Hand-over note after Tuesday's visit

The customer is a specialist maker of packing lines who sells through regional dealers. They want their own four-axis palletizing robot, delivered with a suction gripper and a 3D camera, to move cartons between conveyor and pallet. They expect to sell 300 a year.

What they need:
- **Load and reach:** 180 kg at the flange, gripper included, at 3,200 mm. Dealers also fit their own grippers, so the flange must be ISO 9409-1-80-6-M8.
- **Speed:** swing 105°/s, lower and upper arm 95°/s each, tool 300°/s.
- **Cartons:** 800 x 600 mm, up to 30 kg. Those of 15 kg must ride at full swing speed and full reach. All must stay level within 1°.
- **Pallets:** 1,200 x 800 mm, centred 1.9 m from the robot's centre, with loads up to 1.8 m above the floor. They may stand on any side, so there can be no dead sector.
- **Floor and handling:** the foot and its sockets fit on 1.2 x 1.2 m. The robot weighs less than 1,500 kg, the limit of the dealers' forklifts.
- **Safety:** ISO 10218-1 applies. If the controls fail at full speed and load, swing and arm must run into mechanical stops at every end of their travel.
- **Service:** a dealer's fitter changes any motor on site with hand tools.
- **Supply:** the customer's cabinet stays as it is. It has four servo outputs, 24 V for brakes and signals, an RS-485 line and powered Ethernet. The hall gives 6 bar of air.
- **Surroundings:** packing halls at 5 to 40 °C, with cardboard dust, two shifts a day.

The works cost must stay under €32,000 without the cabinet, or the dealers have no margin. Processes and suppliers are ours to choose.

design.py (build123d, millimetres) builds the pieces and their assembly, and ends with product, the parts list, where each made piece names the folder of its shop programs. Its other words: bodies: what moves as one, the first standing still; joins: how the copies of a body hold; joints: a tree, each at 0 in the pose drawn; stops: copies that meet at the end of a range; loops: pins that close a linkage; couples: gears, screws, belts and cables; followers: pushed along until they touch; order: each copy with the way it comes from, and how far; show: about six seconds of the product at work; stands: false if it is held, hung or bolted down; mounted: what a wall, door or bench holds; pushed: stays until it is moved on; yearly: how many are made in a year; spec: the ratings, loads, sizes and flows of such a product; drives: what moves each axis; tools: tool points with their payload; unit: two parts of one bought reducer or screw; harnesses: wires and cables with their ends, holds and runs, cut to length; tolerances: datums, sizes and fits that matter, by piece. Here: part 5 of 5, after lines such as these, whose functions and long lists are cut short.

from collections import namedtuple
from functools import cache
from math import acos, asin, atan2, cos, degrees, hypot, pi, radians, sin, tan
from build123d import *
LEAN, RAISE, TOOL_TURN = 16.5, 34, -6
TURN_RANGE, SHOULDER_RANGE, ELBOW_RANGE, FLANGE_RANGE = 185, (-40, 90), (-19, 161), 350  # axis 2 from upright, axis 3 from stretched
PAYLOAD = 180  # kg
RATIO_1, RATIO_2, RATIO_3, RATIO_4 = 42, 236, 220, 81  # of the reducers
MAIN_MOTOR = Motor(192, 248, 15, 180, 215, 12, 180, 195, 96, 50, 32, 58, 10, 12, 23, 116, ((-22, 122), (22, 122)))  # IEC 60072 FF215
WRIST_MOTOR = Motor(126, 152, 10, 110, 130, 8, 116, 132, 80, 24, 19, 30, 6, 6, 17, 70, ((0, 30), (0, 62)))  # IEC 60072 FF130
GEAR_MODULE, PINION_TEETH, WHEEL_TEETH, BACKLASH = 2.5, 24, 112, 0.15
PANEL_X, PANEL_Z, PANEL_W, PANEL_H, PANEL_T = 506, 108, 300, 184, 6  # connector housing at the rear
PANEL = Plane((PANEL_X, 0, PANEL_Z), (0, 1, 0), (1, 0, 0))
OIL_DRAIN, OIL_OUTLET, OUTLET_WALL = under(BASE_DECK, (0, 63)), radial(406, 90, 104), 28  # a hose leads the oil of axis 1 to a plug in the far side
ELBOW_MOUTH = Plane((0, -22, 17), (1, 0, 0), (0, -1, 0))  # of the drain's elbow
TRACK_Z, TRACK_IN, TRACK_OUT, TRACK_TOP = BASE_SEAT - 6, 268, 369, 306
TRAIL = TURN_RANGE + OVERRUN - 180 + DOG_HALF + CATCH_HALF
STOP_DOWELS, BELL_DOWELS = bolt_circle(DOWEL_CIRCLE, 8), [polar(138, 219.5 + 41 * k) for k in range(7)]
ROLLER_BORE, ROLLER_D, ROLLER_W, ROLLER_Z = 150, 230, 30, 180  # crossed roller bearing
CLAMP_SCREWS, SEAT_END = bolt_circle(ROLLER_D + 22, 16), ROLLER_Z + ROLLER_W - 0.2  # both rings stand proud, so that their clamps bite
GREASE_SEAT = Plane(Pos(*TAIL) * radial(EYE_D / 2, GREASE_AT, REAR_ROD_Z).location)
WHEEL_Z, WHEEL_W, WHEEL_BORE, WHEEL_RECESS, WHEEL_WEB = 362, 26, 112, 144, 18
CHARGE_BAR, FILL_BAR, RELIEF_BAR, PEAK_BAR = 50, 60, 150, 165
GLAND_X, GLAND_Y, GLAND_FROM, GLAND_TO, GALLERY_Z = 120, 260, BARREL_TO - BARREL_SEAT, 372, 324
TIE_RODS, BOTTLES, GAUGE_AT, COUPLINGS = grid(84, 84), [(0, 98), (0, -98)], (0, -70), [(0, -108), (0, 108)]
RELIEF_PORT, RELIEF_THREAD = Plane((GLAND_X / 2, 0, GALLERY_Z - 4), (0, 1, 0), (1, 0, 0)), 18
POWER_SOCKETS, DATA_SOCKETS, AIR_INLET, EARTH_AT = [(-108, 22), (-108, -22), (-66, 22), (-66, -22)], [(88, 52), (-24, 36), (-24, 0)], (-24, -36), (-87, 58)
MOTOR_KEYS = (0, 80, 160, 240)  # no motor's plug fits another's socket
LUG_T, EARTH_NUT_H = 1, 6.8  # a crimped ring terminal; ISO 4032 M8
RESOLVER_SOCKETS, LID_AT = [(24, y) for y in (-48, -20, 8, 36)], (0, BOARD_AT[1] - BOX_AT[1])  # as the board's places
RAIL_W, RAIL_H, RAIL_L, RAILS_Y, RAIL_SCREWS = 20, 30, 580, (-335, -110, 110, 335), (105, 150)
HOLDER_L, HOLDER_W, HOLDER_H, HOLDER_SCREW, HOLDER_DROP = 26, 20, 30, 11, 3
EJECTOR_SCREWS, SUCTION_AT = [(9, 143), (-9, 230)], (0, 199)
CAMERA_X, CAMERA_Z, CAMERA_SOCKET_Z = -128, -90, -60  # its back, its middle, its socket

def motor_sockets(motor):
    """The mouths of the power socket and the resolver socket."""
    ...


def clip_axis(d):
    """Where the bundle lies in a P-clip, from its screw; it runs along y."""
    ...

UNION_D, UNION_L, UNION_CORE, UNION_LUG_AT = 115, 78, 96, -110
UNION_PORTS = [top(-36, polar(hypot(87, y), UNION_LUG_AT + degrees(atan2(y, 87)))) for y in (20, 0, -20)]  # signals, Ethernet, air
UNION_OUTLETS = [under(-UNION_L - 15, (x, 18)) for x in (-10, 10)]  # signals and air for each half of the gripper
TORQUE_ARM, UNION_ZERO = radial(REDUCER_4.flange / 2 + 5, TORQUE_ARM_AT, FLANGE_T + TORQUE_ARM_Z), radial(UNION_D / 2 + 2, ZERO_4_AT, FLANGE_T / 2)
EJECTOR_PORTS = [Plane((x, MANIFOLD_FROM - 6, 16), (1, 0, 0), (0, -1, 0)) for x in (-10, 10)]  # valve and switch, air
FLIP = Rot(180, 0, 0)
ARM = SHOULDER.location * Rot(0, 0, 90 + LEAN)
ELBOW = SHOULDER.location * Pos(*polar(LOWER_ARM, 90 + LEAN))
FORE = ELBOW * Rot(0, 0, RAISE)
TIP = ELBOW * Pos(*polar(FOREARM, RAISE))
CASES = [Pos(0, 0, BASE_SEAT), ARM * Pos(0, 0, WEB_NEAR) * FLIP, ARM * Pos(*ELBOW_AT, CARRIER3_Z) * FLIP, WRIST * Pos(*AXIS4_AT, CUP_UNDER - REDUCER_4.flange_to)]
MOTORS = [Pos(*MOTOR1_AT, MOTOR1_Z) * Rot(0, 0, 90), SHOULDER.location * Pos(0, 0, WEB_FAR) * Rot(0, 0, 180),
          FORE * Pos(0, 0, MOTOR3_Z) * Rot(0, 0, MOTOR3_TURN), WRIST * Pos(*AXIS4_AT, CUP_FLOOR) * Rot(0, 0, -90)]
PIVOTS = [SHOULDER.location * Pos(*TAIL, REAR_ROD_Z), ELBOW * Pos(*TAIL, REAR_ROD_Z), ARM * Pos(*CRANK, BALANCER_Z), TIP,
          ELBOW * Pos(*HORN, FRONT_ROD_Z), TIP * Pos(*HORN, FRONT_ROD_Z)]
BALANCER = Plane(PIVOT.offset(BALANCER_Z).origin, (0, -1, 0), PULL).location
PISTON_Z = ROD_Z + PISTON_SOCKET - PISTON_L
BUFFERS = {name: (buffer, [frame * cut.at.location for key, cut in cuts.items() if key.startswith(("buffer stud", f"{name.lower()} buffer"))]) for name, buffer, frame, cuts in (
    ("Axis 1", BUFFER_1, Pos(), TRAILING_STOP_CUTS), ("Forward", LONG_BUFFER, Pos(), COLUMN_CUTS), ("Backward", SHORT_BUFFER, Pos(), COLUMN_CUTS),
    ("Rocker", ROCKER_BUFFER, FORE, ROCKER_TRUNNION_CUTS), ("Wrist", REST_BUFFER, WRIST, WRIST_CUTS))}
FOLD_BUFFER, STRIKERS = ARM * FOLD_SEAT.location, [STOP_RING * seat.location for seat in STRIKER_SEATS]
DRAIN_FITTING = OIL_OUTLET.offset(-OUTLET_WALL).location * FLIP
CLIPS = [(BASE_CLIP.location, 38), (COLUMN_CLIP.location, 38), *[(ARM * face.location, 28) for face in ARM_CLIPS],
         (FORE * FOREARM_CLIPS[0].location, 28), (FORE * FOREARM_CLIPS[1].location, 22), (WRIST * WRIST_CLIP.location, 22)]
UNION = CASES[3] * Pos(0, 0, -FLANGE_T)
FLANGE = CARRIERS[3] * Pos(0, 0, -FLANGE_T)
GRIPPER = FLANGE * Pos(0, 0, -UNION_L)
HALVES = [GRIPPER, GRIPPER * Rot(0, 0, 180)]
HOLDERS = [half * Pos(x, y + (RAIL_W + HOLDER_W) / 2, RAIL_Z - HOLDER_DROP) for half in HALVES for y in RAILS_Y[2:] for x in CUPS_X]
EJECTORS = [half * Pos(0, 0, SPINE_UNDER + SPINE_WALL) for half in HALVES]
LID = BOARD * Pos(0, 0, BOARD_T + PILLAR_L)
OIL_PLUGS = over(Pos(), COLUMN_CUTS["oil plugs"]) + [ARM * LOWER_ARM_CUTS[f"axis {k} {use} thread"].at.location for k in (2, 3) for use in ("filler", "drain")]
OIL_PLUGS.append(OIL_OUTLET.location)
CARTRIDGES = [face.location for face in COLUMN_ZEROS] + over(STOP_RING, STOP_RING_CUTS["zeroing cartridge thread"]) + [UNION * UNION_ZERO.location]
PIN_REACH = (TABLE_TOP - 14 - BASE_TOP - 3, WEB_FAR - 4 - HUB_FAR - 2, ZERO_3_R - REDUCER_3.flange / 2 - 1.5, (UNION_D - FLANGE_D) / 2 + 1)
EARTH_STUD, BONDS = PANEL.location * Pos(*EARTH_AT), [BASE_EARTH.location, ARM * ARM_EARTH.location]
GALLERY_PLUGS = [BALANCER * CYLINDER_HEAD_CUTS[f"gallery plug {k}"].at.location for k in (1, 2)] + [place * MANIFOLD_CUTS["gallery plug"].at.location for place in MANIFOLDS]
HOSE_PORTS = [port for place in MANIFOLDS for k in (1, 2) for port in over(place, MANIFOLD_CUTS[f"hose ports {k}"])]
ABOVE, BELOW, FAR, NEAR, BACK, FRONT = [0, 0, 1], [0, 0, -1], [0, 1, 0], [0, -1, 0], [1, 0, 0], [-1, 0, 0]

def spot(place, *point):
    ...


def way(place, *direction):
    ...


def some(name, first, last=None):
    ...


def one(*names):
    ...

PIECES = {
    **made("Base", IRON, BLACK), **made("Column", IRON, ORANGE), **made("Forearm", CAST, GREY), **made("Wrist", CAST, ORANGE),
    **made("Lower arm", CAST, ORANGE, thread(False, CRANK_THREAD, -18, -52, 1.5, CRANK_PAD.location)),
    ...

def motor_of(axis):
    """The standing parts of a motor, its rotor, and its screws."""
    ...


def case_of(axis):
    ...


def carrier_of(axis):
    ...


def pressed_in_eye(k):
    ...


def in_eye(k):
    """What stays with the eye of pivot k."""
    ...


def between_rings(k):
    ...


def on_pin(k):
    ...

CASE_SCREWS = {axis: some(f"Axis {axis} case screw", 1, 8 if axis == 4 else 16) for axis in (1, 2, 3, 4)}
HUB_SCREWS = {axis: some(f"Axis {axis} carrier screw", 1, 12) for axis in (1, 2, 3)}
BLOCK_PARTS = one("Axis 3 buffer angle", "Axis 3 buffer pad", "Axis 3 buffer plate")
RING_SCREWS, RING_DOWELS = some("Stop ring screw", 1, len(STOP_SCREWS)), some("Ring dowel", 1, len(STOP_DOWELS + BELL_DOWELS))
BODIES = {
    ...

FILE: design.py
    "rocker": one("Rocker", "Rocker bearing outer ring", "Clamp ring", "Stub pin", "Grease nipple") + some("Clamp ring screw", 1, len(CLAMP_SCREWS)) + in_eye(2) + on_pin(5) + ["Locknut-4"],
    "rear rod": one("Rear rod") + some("Fork pin", 1, 2) + some("Locknut", 1, 2) + on_pin(1) + on_pin(2),
    "front rod": one("Front rod tube") + some("Rod eye", 1, 2) + in_eye(5) + in_eye(6),
    "counterbalance": one("Yoke", "Barrel", "Barrel O-ring", "Cylinder head", "Rod seal", "Wiper", "Guide bush", "Breather", "Relief valve", "Pressure gauge", "Shroud", "Shroud end", "Shroud cap")
    + [copy for name in ("Trunnion bush", "Accumulator", "Gallery plug", "Test coupling", "Cap spacer", "Shroud cap screw") for copy in some(name, 1, 2)]
    + [copy for name in ("Tie rod", "Tie rod nut", "Shroud screw") for copy in some(name, 1, 4)],
    "piston": one("Piston", "Piston seal", "Piston rod", "Rod O-ring", "Crank eye") + some("Guide ring", 1, 2) + in_eye(3),
    "centre gear": one("Centre gear", "Reducer 1 input gear") + some("Centre gear screw", 1, 8),
    "rotor 1": one("Main motor rotor", "Pinion", "Pinion washer", "Pinion screw"),
    "rotor 2": ["Main motor rotor-2", "Reducer 2 input gear-1", "Input gear screw-1"],
    "rotor 3": ["Main motor rotor-3", "Reducer 3 input gear-1", "Input gear screw-2"],
    "rotor 4": one("Wrist motor rotor", "Reducer 4 input gear", "Wrist input gear screw"),
}
EYES = ["Column-1", "Rocker-1", "Crank eye-1", "Forearm-1", "Rod eye-1", "Rod eye-2"]
JOINS = [
    *[[copy, eye, "press"] for k, eye in enumerate(EYES) for copy in pressed_in_eye(k + 1)],
    ["Cable tube-1", "Base-1", "glue"],  # retaining compound, which also keeps the oil in
    ["Wiper-1", "Cylinder head-1", "press"], ["Cable guide-1", "Base-1", "snap"], ["Cable guide-2", "Cable tube-1", "snap"], *[[dowel, "Forearm-1", "press"] for dowel in RING_DOWELS],
    ["Cable tube seal-1", "Column-1", "press"], ["Guide bush-1", "Cylinder head-1", "press"],  # seals, wiper and bushes come oversize; drawn as fitted
    ["Flange dowel-1", "Tool flange-1", "press"], *[[bush, "Yoke-1", "press"] for bush in some("Trunnion bush", 1, 2)],
    *[[f"Rail cap-{k + 1}", f"Rail-{k % 4 + 1}", "press"] for k in range(8)],
    *[[eye, "Front rod tube-1", "glue"] for eye in EYES[4:]],
    *[[layer, below, "glue"] for layer, below in zip(BLOCK_PARTS[1:], BLOCK_PARTS)],  # bonded by its maker
    ["Shroud end-1", "Shroud-1", "weld"], *[[copy, "Spine-1", "weld"] for copy in one("Gripper plate") + some("Brace", 1, 8)],
]


def hinge(name, on, moves, place, axis=NEAR, **more):
    return {"name": name, "type": "hinge", "on": on, "moves": moves, "at": spot(place), "axis": axis, **more}


BENT = 90 + LEAN - RAISE
JOINTS = [
    hinge("axis 1", "base", "column", CASES[0], ABOVE, range=[-TURN_RANGE, TURN_RANGE]),
    hinge("trailing stop", "base", "trailing stop", Pos(0, 0, TRACK_Z), ABOVE, range=[-TRAIL, TRAIL], lifts_off=True),
    hinge("axis 2", "column", "lower arm", ARM, range=[LEAN + end for end in SHOULDER_RANGE], after={"axis 3": 24}),
    hinge("axis 3", "lower arm", "forearm", CASES[2], range=[end - BENT for end in ELBOW_RANGE], after={"axis 2": BENT - ELBOW_RANGE[0]}),
    hinge("wrist pivot", "forearm", "wrist", TIP),
    hinge("axis 4", "wrist", "gripper", CASES[3], ABOVE, range=[-FLANGE_RANGE - TOOL_TURN, FLANGE_RANGE - TOOL_TURN]),
    hinge("rocker", "forearm", "rocker", ELBOW * Pos(0, 0, ROLLER_Z)),
    hinge("rear rod", "column", "rear rod", PIVOTS[0]),
    hinge("front rod", "rocker", "front rod", PIVOTS[4]),
    hinge("counterbalance", "column", "counterbalance", BALANCER),
    {"name": "piston", "type": "slide", "on": "counterbalance", "moves": "piston", "at": spot(BALANCER, 0, 0, PISTON_Z), "axis": way(BALANCER, 0, 0, 1)},
    hinge("centre gear", "column", "centre gear", Pos(0, 0, WHEEL_Z), ABOVE),
    *[hinge(f"rotor {k + 1}", on, f"rotor {k + 1}", MOTORS[k], way(MOTORS[k], 0, 0, 1)) for k, on in enumerate(("column", "column", "forearm", "wrist"))],
]


def put(copies, side=None, travel=60):
    return {"put": [copies] if isinstance(copies, str) else copies, **({"from": side, "travel": travel} if side else {})}


def group(name, side, travel, *steps, **more):
    """Built on a bench, then put on as one."""
    return [{"group": name, "steps": list(steps)}, put(f"@{name}", side, travel) | more]


def bearing_steps(k):
    steps = [put(f"Circlip-{k}", FAR)] + [put("Circlip-7", NEAR)] * (k == 4)
    for n, side in ((k + 6, NEAR), (k, FAR)):
        steps += [put(f"Backing ring-{n}", side, 40)] + [put(between_rings(k), FAR, 120)] * (side is FAR)
        steps += [put([f"Pivot bearing outer ring-{n}", f"Pivot bearing inner ring-{n}"], side, 30)]
        steps += [put(f"Pivot seal-{n}", side, 15), put(f"Seal sleeve-{n}", side, 15)] * (n <= 10)
    return steps


def motor_steps(axis, *on_shaft):
    standing, rotor, screws = motor_of(axis)
    back, front = way(MOTORS[axis - 1], 0, 0, 1), way(MOTORS[axis - 1], 0, 0, -1)
    seal = put("Wrist O-ring-2" if axis == 4 else f"Motor O-ring-{axis}", back, 360)
    return [seal, *group(f"motor {axis}", back, 360, put(standing + rotor), *[put(copy, front, 150) for copy in on_shaft]), put(screws, back, 260)]


def rail_steps(k):
    along, holders = way(GRIPPER, 1, 0, 0), (13, 9, 1, 5)[k - 1]
    outer = way(GRIPPER, 0, 1 if k > 2 else -1, 0)

    def four(name):
        return some(name, holders, holders + 3)

    return group(f"rail {k}", BELOW, 60, put(f"Rail-{k}"), put(four("Slot nut"), along, RAIL_L), put(four("Cup holder"), outer), put(four("Holder screw"), outer),
                 put(four("Cup nipple") + four("Suction cup"), BELOW), put(four("Hose fitting"), ABOVE), put(f"Rail cap-{k}", along), put(f"Rail cap-{k + 4}", way(GRIPPER, -1, 0, 0)))


def screwed_in(name, places, first, last=None):
    return [put(copy, way(places[first - 1 + k], 0, 0, 1), 25) for k, copy in enumerate(some(name, first, last))]


def cartridge_step(axis):
    return put(f"Zeroing cartridge {axis}-1", way(CARTRIDGES[axis - 1], 0, 0, 1), PIN_REACH[axis - 1] + 15)


def buffer_steps(place):
    return [put([f"{place} buffer stud-{k}", f"{place} buffer pad-{k}"], way(seat, 0, 0, 1), 30) for k, seat in enumerate(BUFFERS[place][1], 1)]


OUT, IN = way(BALANCER, 0, 0, 1), way(BALANCER, 0, 0, -1)
CLIP_NAMES = some("Large cable clip", 1, 2) + some("Medium cable clip", 1, 3) + some("Small cable clip", 1, 2)
ORDER = [
    put("Base-1"), put("Cable tube-1", ABOVE, 200), put("Base O-ring-1", ABOVE, 300), *screwed_in("Oil plug", OIL_PLUGS, 7),
    put("Drain elbow-1", BELOW, 25), put("Drain fitting-1", NEAR, 25), put("Cable guide-1", BELOW, 30),
    *group("trailing stop", ABOVE, 200, put("Trailing stop-1"), *buffer_steps("Axis 1")),
    *group("column", ABOVE, 300, put("Column-1"), put("Cable tube seal-1", BELOW, 120), put("Case 1 O-ring-1", BELOW),
           *group("gear unit 1", BELOW, 120, put(case_of(1) + carrier_of(1) + one("Reducer 1 input gear")), put("Centre gear-1", ABOVE), put(some("Centre gear screw", 1, 8), ABOVE)),
           put(CASE_SCREWS[1], BELOW, 160), *bearing_steps(1), *screwed_in("Oil plug", OIL_PLUGS, 1, 2), cartridge_step(1), cartridge_step(2), put("Carrier O-ring-1", NEAR, 120)),
    put(HUB_SCREWS[1], BELOW), put("Cable guide-2", ABOVE, 30), *buffer_steps("Forward"), *buffer_steps("Backward"), *motor_steps(1, *one("Pinion", "Pinion washer", "Pinion screw")),
    *group("lower arm", NEAR, 200, put("Lower arm-1"), put(one("Case 2 O-ring", "Case 3 O-ring"), FAR), put(case_of(2) + carrier_of(2), FAR, 120), put(CASE_SCREWS[2], FAR, 130),
           put(case_of(3) + carrier_of(3), FAR, 120), put(CASE_SCREWS[3], FAR, 130), *screwed_in("Oil plug", OIL_PLUGS, 3, 6),
           put(some("Cover", 1, 2), FAR), put(some("Cover screw", 1, 8), FAR), put(BLOCK_PARTS, FAR, 90), put(some("Buffer screw", 1, 2), FAR)),
    put(HUB_SCREWS[2], FAR, 160), *motor_steps(2, *BODIES["rotor 2"][1:]),
    *group("forearm", FAR, 120, put("Forearm-1"), put(RING_DOWELS[:len(STOP_DOWELS)], NEAR), put(RING_DOWELS[len(STOP_DOWELS):], FAR),
           put("Stop ring-1", NEAR), put(RING_SCREWS, NEAR, 110), *screwed_in("Striker", STRIKERS, 1, 2),
           cartridge_step(3), *bearing_steps(4), put("Carrier O-ring-2", NEAR, 120), put("Edge guard-1", FAR, 30)),
    put(some("Pressure plate", 1, 4), FAR, 220), put(HUB_SCREWS[3], FAR, 220), *motor_steps(3, *BODIES["rotor 3"][1:]),
    *group("wrist", FRONT, 400, put("Wrist-1"), *buffer_steps("Wrist"), put("Wrist O-ring-1", BELOW), put(case_of(4) + carrier_of(4), BELOW), put(CASE_SCREWS[4], BELOW, 110),
           *motor_steps(4, *BODIES["rotor 4"][1:]), *group("tool flange", BELOW, 40, put("Tool flange-1"), put("Flange dowel-1", ABOVE)), put(some("Flange screw", 1, 4), BELOW)),
    put("Wrist shaft-1", NEAR, 210), put("Locknut-3", FAR),
    put(one("Rotary union stator", "Rotary union rotor"), BELOW, 80), put("Torque arm screw-1", way(UNION * TORQUE_ARM.location, 0, 0, 1)), cartridge_step(4),
    *[put(copy, way(place, 0, 0, 1), 25) for k, (place, _) in enumerate(CLIPS) for copy in (CLIP_NAMES[k], f"Clip screw-{k + 1}")],
    *screwed_in("Bonding screw", BONDS, 1, 2),
    *group("connector panel", BACK, 80, put("Connector panel-1"),
           put(one(*[f"Motor socket {axis}" for axis in (1, 2, 3, 4)], "Bus socket", "Tool socket", "Ethernet socket", "Air inlet"), BACK),
           put("Earth screw-1", FRONT), put("Earth nut-1", BACK), put("Earth washer-1", BACK), put("Earth nut-2", BACK),
           put(some("Standoff", 1, 4), FRONT), put("Resolver board-1", FRONT), put(some("Lid pillar", 1, 4), FRONT), put("Resolver box-1", FRONT, 80),
           *group("box lid", FRONT, 40, put("Box lid-1"), put(some("Resolver socket", 1, 4), FRONT)), put(some("Lid screw", 1, 4), FRONT)),
    put(some("Panel screw", 1, 6), BACK), put("Cover-3", FAR), put(some("Cover screw", 9, 12), FAR),
    put("Rocker trunnion-1", FAR, 100), put(some("Rocker trunnion screw", 1, 8), FAR, 140), *buffer_steps("Rocker"),
    *group("rocker", FAR, 120, put("Rocker-1"), put(one("Rocker bearing outer ring", "Rocker bearing inner ring"), FAR), put("Clamp ring-1", FAR),
           put(some("Clamp ring screw", 1, len(CLAMP_SCREWS)), FAR), *bearing_steps(2), *screwed_in("Grease nipple", [ELBOW * GREASE_SEAT.location], 1),
           *group("front rod", NEAR, 60, put("Front rod tube-1"), put("Rod eye-1", way(FORE, -1, 0, 0), 80), put("Rod eye-2", way(FORE, 1, 0, 0), 80), *bearing_steps(5), *bearing_steps(6)),
           put("Stub pin-1", NEAR, 120), put("Locknut-4", FAR), put("Sealing cap-1", NEAR), turn={"at": spot(ELBOW), "axis": FAR, "angle": 10}),
    put("Clamp disc-1", FAR), put(some("Clamp disc screw", 1, 12), FAR), put("Stub pin-2", NEAR, 120), put("Locknut-5", FAR), put("Sealing cap-2", NEAR),
    put("Rear rod-1", way(ARM, 0, 1, 0), 300), put(some("Fork pin", 1, 2), NEAR, 170), put(some("Locknut", 1, 2), FAR),
    *group("counterbalance", [0.96, 0, 0.28], 700, put("Cylinder head-1"), put("Rod seal-1", OUT), put("Guide bush-1", IN), put("Wiper-1", OUT),
           *screwed_in("Gallery plug", GALLERY_PLUGS, 1, 2), put("Relief valve-1", NEAR, 25),
           *group("piston", IN, 220, put("Piston rod-1"), put("Rod O-ring-1", IN), put("Piston-1", IN), put("Piston seal-1", IN), put("Guide ring-1", IN), put("Guide ring-2", OUT, 460)),
           *group("barrel", IN, 300, put("Barrel-1"), put("Barrel O-ring-1", OUT)), put(some("Tie rod", 1, 4), IN, 320), put(some("Accumulator", 1, 2), IN, 400),
           *group("yoke", IN, 120, put("Yoke-1"), put("Trunnion bush-1", NEAR), put("Trunnion bush-2", FAR), put("Breather-1", IN)), put(some("Tie rod nut", 1, 4), IN),
           *group("shroud", OUT, 720, put("Shroud-1"), put("Shroud end-1", OUT)), put(some("Shroud screw", 1, 4), OUT), put(some("Test coupling", 1, 2), OUT), put("Pressure gauge-1", OUT),
           put(some("Cap spacer", 1, 2), IN, 170), put("Shroud cap-1", IN), put(some("Shroud cap screw", 1, 2), IN, 180),
           *group("crank eye", OUT, 60, put("Crank eye-1"), *bearing_steps(3))),
    put("Trunnion pin-1", NEAR, 150), put("Trunnion pin-2", FAR, 150), put("Trunnion set screw-1", ABOVE), put("Trunnion set screw-2", BACK), put("Crank pin-1", NEAR, 200),
    *group("gripper", BELOW, 60, put("Spine-1"), put("Gripper plate-1", ABOVE), put(some("Brace", 1, 8), ABOVE, 120),
           *[step for k in (1, 2, 3, 4) for step in rail_steps(k)], put(some("Rail screw", 1, 16), BELOW),
           *[step for k, half in enumerate(HALVES) for step in group(
               f"vacuum unit {k + 1}", way(half, 0, 1, 0), 260, put(f"Manifold-{k + 1}"), put(some("Hose fitting", 17 + 8 * k, 20 + 8 * k), way(half, 1, 0, 0)),
               put(some("Hose fitting", 21 + 8 * k, 24 + 8 * k), way(half, -1, 0, 0)), *screwed_in("Gallery plug", GALLERY_PLUGS, 3 + k),
               put(f"Ejector O-ring-{k + 1}", BELOW), put(f"Ejector-{k + 1}", BELOW))],
           put(some("Ejector screw", 1, 4), BELOW), put("Grommet-1", way(GRIPPER, -1, 0, 0), 20),
           *group("camera", BELOW, 140, put("Camera-1"), put("Camera bracket-1", way(GRIPPER, 1, 0, 0)), put(some("Camera screw", 1, 2), way(GRIPPER, 1, 0, 0), 80)),
           put(some("Bracket screw", 1, 2), BELOW)),
    put("Pressure ring-1", BELOW, 120), put(some("Tool screw", 1, 6), BELOW, 220),
]

# ---------------------------------------------------------------- wiring
# The cabinet holds the fuses of all rails, the servo amplifiers, the brake outputs and the two-channel stop circuit, which cuts both.
#   motor power   600 V from the amplifiers, 12 A (40 A peak) for axes 1 to 3, 3.5 A for axis 4: motor sockets 1 to 4, motor cables
#   brakes        24 V, 1.2 A each, from the brake outputs: pins 4 and 5 of the same cables
#   earth         site conductor to the panel's stud, 4 mm2 on to base and lower arm; column, forearm and wrist through their motors' earth cores
#   board         24 V, 0.2 A, own 0.5 A fuse, RS-485: bus socket; it feeds the four resolvers and winding sensors through the box's sockets and the resolver cables
#   gripper       24 V, 0.3 A, two valve outputs and two vacuum switch inputs: tool socket, tool cable, slip ring
#   camera        48 V, 0.3 A over Ethernet: Ethernet socket, Cat6, slip ring
#   air           6 bar: air inlet, 8 mm hose, rotary union, ejectors
# The arm's cables are torsion types for 360 degrees a metre each way: the 0.8 m that stands on axis 1 takes 230.
def end(on, by, place, **more):
    return {"on": on, "by": by, "at": spot(place), "out": way(place, 0, 0, 1), **more}


def inside_panel(at):
    return PANEL.location * Pos(*at, -14) * FLIP


def earth_lug(on, size, face, *leaves):
    return {"on": on, "by": f"ring M{size}", "at": spot(face), "out": way(face, *leaves, 0), "row": way(face, 0, 0, 1)}


def earth_wire(start, finish):
    return [["PE", f"{start}.1", f"{finish}.1", "4 mm2 flex green-yellow"]]


def cores(*nets):
    return [[net, str(pin), str(pin), colour, amps] for pin, (net, colour, amps) in enumerate(nets, 1)]


def sleeved(*route):
    return {"via": list(route), "cover": "braid"}


def lead(name, after, start, finish, cable, *route):
    return {"name": name, **({"after": after} if after else {}), "ends": {"a": start, "b": finish}, "runs": [["a", *route, "b"]], "cables": [{**cable, "from": "a", "to": "b"}]}


def box_lead(name, after, socket, place, ref, nets, length):
    """The short wires from a socket of the resolver box to the board."""
    return {"name": name, "after": after, "runs": [["a", length, "b"]],
            "ends": {"a": end(socket, "lead", place * Pos(0, 0, -4) * FLIP), "b": {"board": "Resolver board-1", "ref": ref, "keyed": "numbered sleeve"}},
            "wires": [[net, f"a.{pin}", f"b.{pin}", f"AWG26 {colour}", 0.2] for pin, (net, colour) in enumerate(zip(nets, COLOURS), 1)]}


COLOURS = ("white", "brown", "green", "yellow", "grey", "pink", "blue", "red")
HOLDS = ("base", "column", "shank", "elbow", "head", "tip", "wrist")
PANEL_TAILS = {"x1": 400, "x2": 365, "x3": 365, "x4": 390, "x5": 410, "x6": 420, "inlet": 430, "j1": 480, "j2": 480, "j3": 480, "j4": 470, "stud": 480}
ARM_ENDS, ARM_CABLES, BOX_LEADS = {}, [], []
for axis, motor in enumerate([MAIN_MOTOR] * 3 + [WRIST_MOTOR], 1):
    power, signal = (MOTORS[axis - 1] * mouth.location for mouth in motor_sockets(motor))
    plug = {"keyed": "numbered sleeve"} | {1: {"exit": ABOVE}, 4: {"exit": BACK}}.get(axis, {})
    amps = 12 if motor is MAIN_MOTOR else 3.5
    ARM_ENDS |= {f"x{axis}": end(f"Motor socket {axis}-1", "M23 6", inside_panel(POWER_SOCKETS[axis - 1]), keyed=f"key at {MOTOR_KEYS[axis - 1]} degrees"),
                 f"j{axis}": end(f"Resolver socket-{axis}", "M12 8", LID * Pos(*RESOLVER_SOCKETS[axis - 1], PANEL_T + 22), keyed="numbered sleeve"),
                 f"m{axis}": end(motor_of(axis)[0][0], f"M{motor.socket} 6", power, **plug), f"r{axis}": end(motor_of(axis)[0][0], f"M{motor.socket} 8", signal, **plug)}
    resolver = ["REF_P", "REF_N", f"SIN{axis}_P", f"SIN{axis}_N", f"COS{axis}_P", f"COS{axis}_N", f"TEMP{axis}", "GND"]
    BOX_LEADS.append(box_lead(f"Resolver lead {axis}", "Resolver box-1", f"Resolver socket-{axis}", LID * Pos(*RESOLVER_SOCKETS[axis - 1]), f"J{axis + 1}", resolver, 105))
    ARM_CABLES += [
        {"kind": f"6x{2.5 if motor is MAIN_MOTOR else 0.75} screened robot cable", "from": f"x{axis}", "to": f"m{axis}",
         "cores": cores((f"U{axis}", "black", amps), (f"V{axis}", "brown", amps), ("PE", "green-yellow", 0), (f"BRAKE{axis}+", "red", 1.2), (f"BRAKE{axis}-", "blue", 1.2),
                        (f"W{axis}", "grey", amps))},
        {"kind": "8x0.25 screened robot cable, twisted pairs", "from": f"j{axis}", "to": f"r{axis}", "cores": cores(*zip(resolver, COLOURS, [0.05] * 8))}]
ARM_HARNESS = {
    "name": "Arm", "after": "Bonding screw-2",
    "ends": {**ARM_ENDS, "x5": end("Tool socket-1", "M12 8", inside_panel(DATA_SOCKETS[1]), keyed="A-coded"),
             "x6": end("Ethernet socket-1", "M12 8", inside_panel(DATA_SOCKETS[2]), keyed="X-coded"), "inlet": end("Air inlet-1", "fitting", inside_panel(AIR_INLET)),
             "tool": end("Rotary union stator-1", "M12 8", UNION * UNION_PORTS[0].location, keyed="A-coded"),
             "net": end("Rotary union stator-1", "M12 8", UNION * UNION_PORTS[1].location, keyed="X-coded"),
             "air": end("Rotary union stator-1", "fitting", UNION * UNION_PORTS[2].location),
             "stud": earth_lug("Earth screw-1", 8, EARTH_STUD * FLIP, 1, 0), "bond": earth_lug("Bonding screw-2", 6, BONDS[1], 0, -1)},
    "holds": {name: {"by": copy, "at": spot(place * clip_axis(d).location), "along": way(place, 0, 1, 0)} for name, copy, (place, d) in zip(HOLDS, CLIP_NAMES, CLIPS)},
    "runs": [
        *[[name, length, [170, -90, 95], "base"] for name, length in PANEL_TAILS.items()],
        sleeved("base", 1290, [150, -240, 80], [85, -268, 65], [15, -225, 50], [-5, -120, 45], [0, -25, 100], [0, 0, 200], [0, 0, 440], [0, 15, 700], "column"),
        ["column", 770, [-8, 60, 1010], [10, 200, 1000], [22, 330, 760], "m1"], ["column", 740, [-12, 60, 1000], [-25, 200, 980], [-22, 330, 740], "r1"],
        ["column", 620, [0, 60, 1010], [30, 150, 980], [20, 190, 830], [-90, 192, 772], "m2"], ["column", 635, [0, 60, 995], [45, 140, 950], [30, 185, 790], [-90, 192, 728], "r2"],
        sleeved("column", 1220, [0, 6, 1050], [50, -5, 1200], [20, -25, 1300], [-80, -55, 1240], "shank", 265, spot(ARM, 610, -55, -78), "elbow",
                960, spot(ARM, 830, 140, -50), spot(ARM, 910, 300, 0), spot(ARM, 1020, 240, 26), "head"),
        ["shank", 275, spot(ARM, 620, -75, -84), "bond"],
        ["head", 720, spot(FORE, 140, -190, 26), spot(FORE, 250, -75, 24), spot(FORE, 340, 50, 30), spot(FORE, 265, 118, 45), "m3"],
        ["head", 645, spot(FORE, 140, -190, 26), spot(FORE, 240, -75, 24), spot(FORE, 300, 60, 30), spot(FORE, 240, 115, 50), "r3"],
        sleeved("head", 1230, spot(FORE, 140, -190, 26), spot(FORE, 250, -70, 24), spot(FORE, 420, 40, 24), spot(FORE, 750, 55, 34), spot(FORE, 880, 42, 66),
                spot(FORE, 990, 24, 85), "tip", 540, spot(FORE, 1250, -25, 100), spot(FORE, 1390, -25, 114), "wrist"),
        *[["wrist", length, name] for name, length in (("m4", 88), ("r4", 98), ("tool", 210), ("net", 214), ("air", 245))],
    ],
    "wires": earth_wire("stud", "bond"),
    "cables": ARM_CABLES + [
        {"kind": "6x0.25 screened robot cable", "from": "x5", "to": "tool", "cores": cores(*zip(("+24V", "GND", "VALVE1", "VALVE2", "VACUUM1", "VACUUM2"), COLOURS, [0.3] * 6))},
        {"kind": "Cat6 robot cable", "d": 6.5, "from": "x6", "to": "net", "amps": 0.3}, {"kind": "PU hose 8x6", "d": 8, "from": "inlet", "to": "air"}],
}

# each cup of a half: its port among the manifold's eight, the hose's length, and the way that it takes
CUP_HOSES = [(4, 232, [(-200, 130, -42), (-120, 130, -46)]), (6, 120, [(-72, 165, -32)]), (2, 120, [(72, 165, -32)]), (0, 232, [(200, 130, -42), (120, 130, -46)]),
             (5, 350, [(-215, 320, -35), (-150, 185, -50)]), (7, 185, [(-68, 320, -42), (-66, 250, -43)]),
             (3, 185, [(68, 320, -42), (66, 250, -43)]), (1, 350, [(215, 320, -35), (150, 185, -50)])]
HOSE = {"kind": "PU hose 6x4 black", "d": 6}
HARNESSES = [
    ARM_HARNESS,
    {"name": "Base bond", "after": "Bonding screw-2", "runs": [["a", 440, [470, -112, 150], [330, -40, 120], "b"]], "wires": earth_wire("a", "b"),
     "ends": {"a": earth_lug("Earth screw-1", 8, EARTH_STUD * FLIP * Pos(0, 0, LUG_T), -1, 0), "b": earth_lug("Bonding screw-1", 6, BONDS[0], 1, 0)}},
    *BOX_LEADS, box_lead("Board link", "Resolver board-1", "Bus socket-1", PANEL.location * Pos(*DATA_SOCKETS[0]), "J1", ("+24V", "GND", "BUS_A", "BUS_B"), 90),
    lead("Drain hose", "Drain fitting-1", end("Drain elbow-1", "fitting", OIL_DRAIN.location * ELBOW_MOUTH.location), end("Drain fitting-1", "fitting", DRAIN_FITTING * Pos(0, 0, 22)),
         {"kind": "PA hose 10x8", "d": 10}, 290),
    lead("Camera lead", None, end("Rotary union rotor-1", "lead", GRIPPER * Pos(-14, 0, -8) * FLIP),  # plugged last, through the pressure ring
         end("Camera-1", "M12 8", GRIPPER * Pos(CAMERA_X + 8, 0, CAMERA_SOCKET_Z) * Rot(0, 90, 0)), {"kind": "Cat6", "d": 6.5, "amps": 0.3}, 97),
]

for k, half in enumerate(HALVES):
    valve, supply = (end(f"Ejector-{k + 1}", by, EJECTORS[k] * port.location) for by, port in zip(("M8 4", "fitting"), EJECTOR_PORTS))
    signals, air = (end("Rotary union rotor-1", by, half * Pos(0, 0, UNION_L) * port.location, after="Tool screw-1") for by, port in zip(("M8 4", "fitting"), UNION_OUTLETS))
    HARNESSES += [
        lead(f"Ejector lead {k + 1}", f"Ejector-{k + 1}", signals, valve,
             {"kind": "4x0.25 cable", "cores": cores(("+24V", "brown", 0.1), (f"VALVE{k + 1}", "white", 0.06), ("GND", "blue", 0.15), (f"VACUUM{k + 1}", "black", 0.01))}, 77),
        lead(f"Ejector hose {k + 1}", f"Ejector-{k + 1}", air, supply, HOSE, 127)]
    for n, (port, length, points) in enumerate(CUP_HOSES, 8 * k + 1):
        cup = end(f"Hose fitting-{n}", "fitting", HOLDERS[n - 1] * Pos(0, 0, HOLDER_H / 2 + 19))
        gallery = end(f"Hose fitting-{17 + 8 * k + port}", "fitting", HOSE_PORTS[8 * k + port] * Pos(0, 0, 19))
        HARNESSES.append(lead(f"Cup hose {n}", cup["on"], cup, gallery, HOSE, length, *[spot(half, *p) for p in points]))

product = {
    "name": "Four-axis palletizing robot with suction gripper",
    "yearly": 300,
    "pieces": PIECES,
    "bodies": BODIES,
    "joins": JOINS,
    "joints": JOINTS,
    "loops": [{"between": pair, "at": spot(PIVOTS[k]), "axis": NEAR} for pair, k in ((["rear rod", "rocker"], 1), (["front rod", "wrist"], 5), (["piston", "lower arm"], 2))],
    "followers": [{"joint": "trailing stop", "between": one("Trailing stop", "Column"), "pushed": True}],
    "stops": [{"joint": "trailing stop", "at": way * TRAIL, "between": [f"Axis 1 buffer pad-{k}", "Base-1"]} for k, way in ((1, 1), (2, -1))],
    "couples": [
        {"follows": "centre gear", "drive": "axis 1", "ratio": -RATIO_1, "between": one("Reducer 1 input gear", "Reducer 1 crankshaft"), "unit": True},
        {"follows": "rotor 1", "drive": "centre gear", "ratio": -WHEEL_TEETH / PINION_TEETH, "between": one("Pinion", "Centre gear")},
        *[{"follows": f"rotor {axis}", "drive": f"axis {axis}", "ratio": ratio, "between": one(f"Reducer {axis} input gear", f"Reducer {axis} {part}"), "unit": True}
          for axis, ratio, part in ((2, RATIO_2, "case"), (3, -RATIO_3, "crankshaft"), (4, RATIO_4, "crankshaft"))],
    ],
    "drives": [{"joint": f"axis {axis}", "by": [motor_of(axis)[0][1], *motor_of(axis)[1]], "rated": rated, "peak": peak, "speed": speed, "brake": True}
               for axis, rated, peak, speed in ((1, 3500, 8000, 105), (2, 4400, 12000, 95), (3, 3700, 7800, 95), (4, 245, 610, 300))],
    "tools": [{"on": "Tool flange-1", "at": spot(FLANGE), "payload_kg": PAYLOAD}],
    "tolerances": {"together": [["Forearm", "Stop ring"], ["Forearm", "Rocker trunnion"]]},
    "order": ORDER,
    "harnesses": HARNESSES,
    "show": [
        {"move": {"axis 2": 30, "axis 3": 22}, "seconds": 0.8},
        {"move": {"axis 2": 15, "axis 3": 8}, "seconds": 0.6},
        {"move": {"axis 1": 150, "axis 4": 186}, "seconds": 1.9},
        {"move": {"axis 2": 55, "axis 3": 26}, "seconds": 0.8},
        {"move": {"axis 2": 15, "axis 3": 8}, "seconds": 0.8},
        {"move": {"axis 1": -40, "axis 4": -84}, "seconds": 2.3},
        {"move": {"axis 1": 0, "axis 2": 0, "axis 3": 0, "axis 4": 0}, "seconds": 0.9},
    ],
    "stands": False,
    "mounted": ["Base-1"],
    "spec": {
        "grams": 1_220_000,
        "loads": [{"on": "Tool flange-1", "newtons": round(9.81 * PAYLOAD), "way": BELOW, "at": spot(FLANGE)}, {"in": "Barrel-1", "bar": PEAK_BAR}],
        "flows": [*[{"of": "oil", "bar": PEAK_BAR, "in": spot(BALANCER, 0, 30, GLAND_FROM), "out": spot(BALANCER, *p, GLAND_FROM), "bore": 4} for p in BOTTLES],
                  {"of": "oil", "bar": PEAK_BAR, "in": spot(BALANCER, 0, 30, GLAND_FROM), "out": spot(BALANCER * RELIEF_PORT.location), "bore": 4},
                  {"of": "air", "bar": 1, "in": spot(HOLDERS[0], 0, 0, -HOLDER_H / 2 - 12), "out": spot(HOLDERS[0], 0, 0, HOLDER_H / 2 + 17), "bore": 3},
                  {"of": "air", "bar": 1, "in": spot(HOSE_PORTS[0], 0, 0, 17), "out": spot(EJECTORS[0], *SUCTION_AT, 16), "bore": 3}],
    },
}
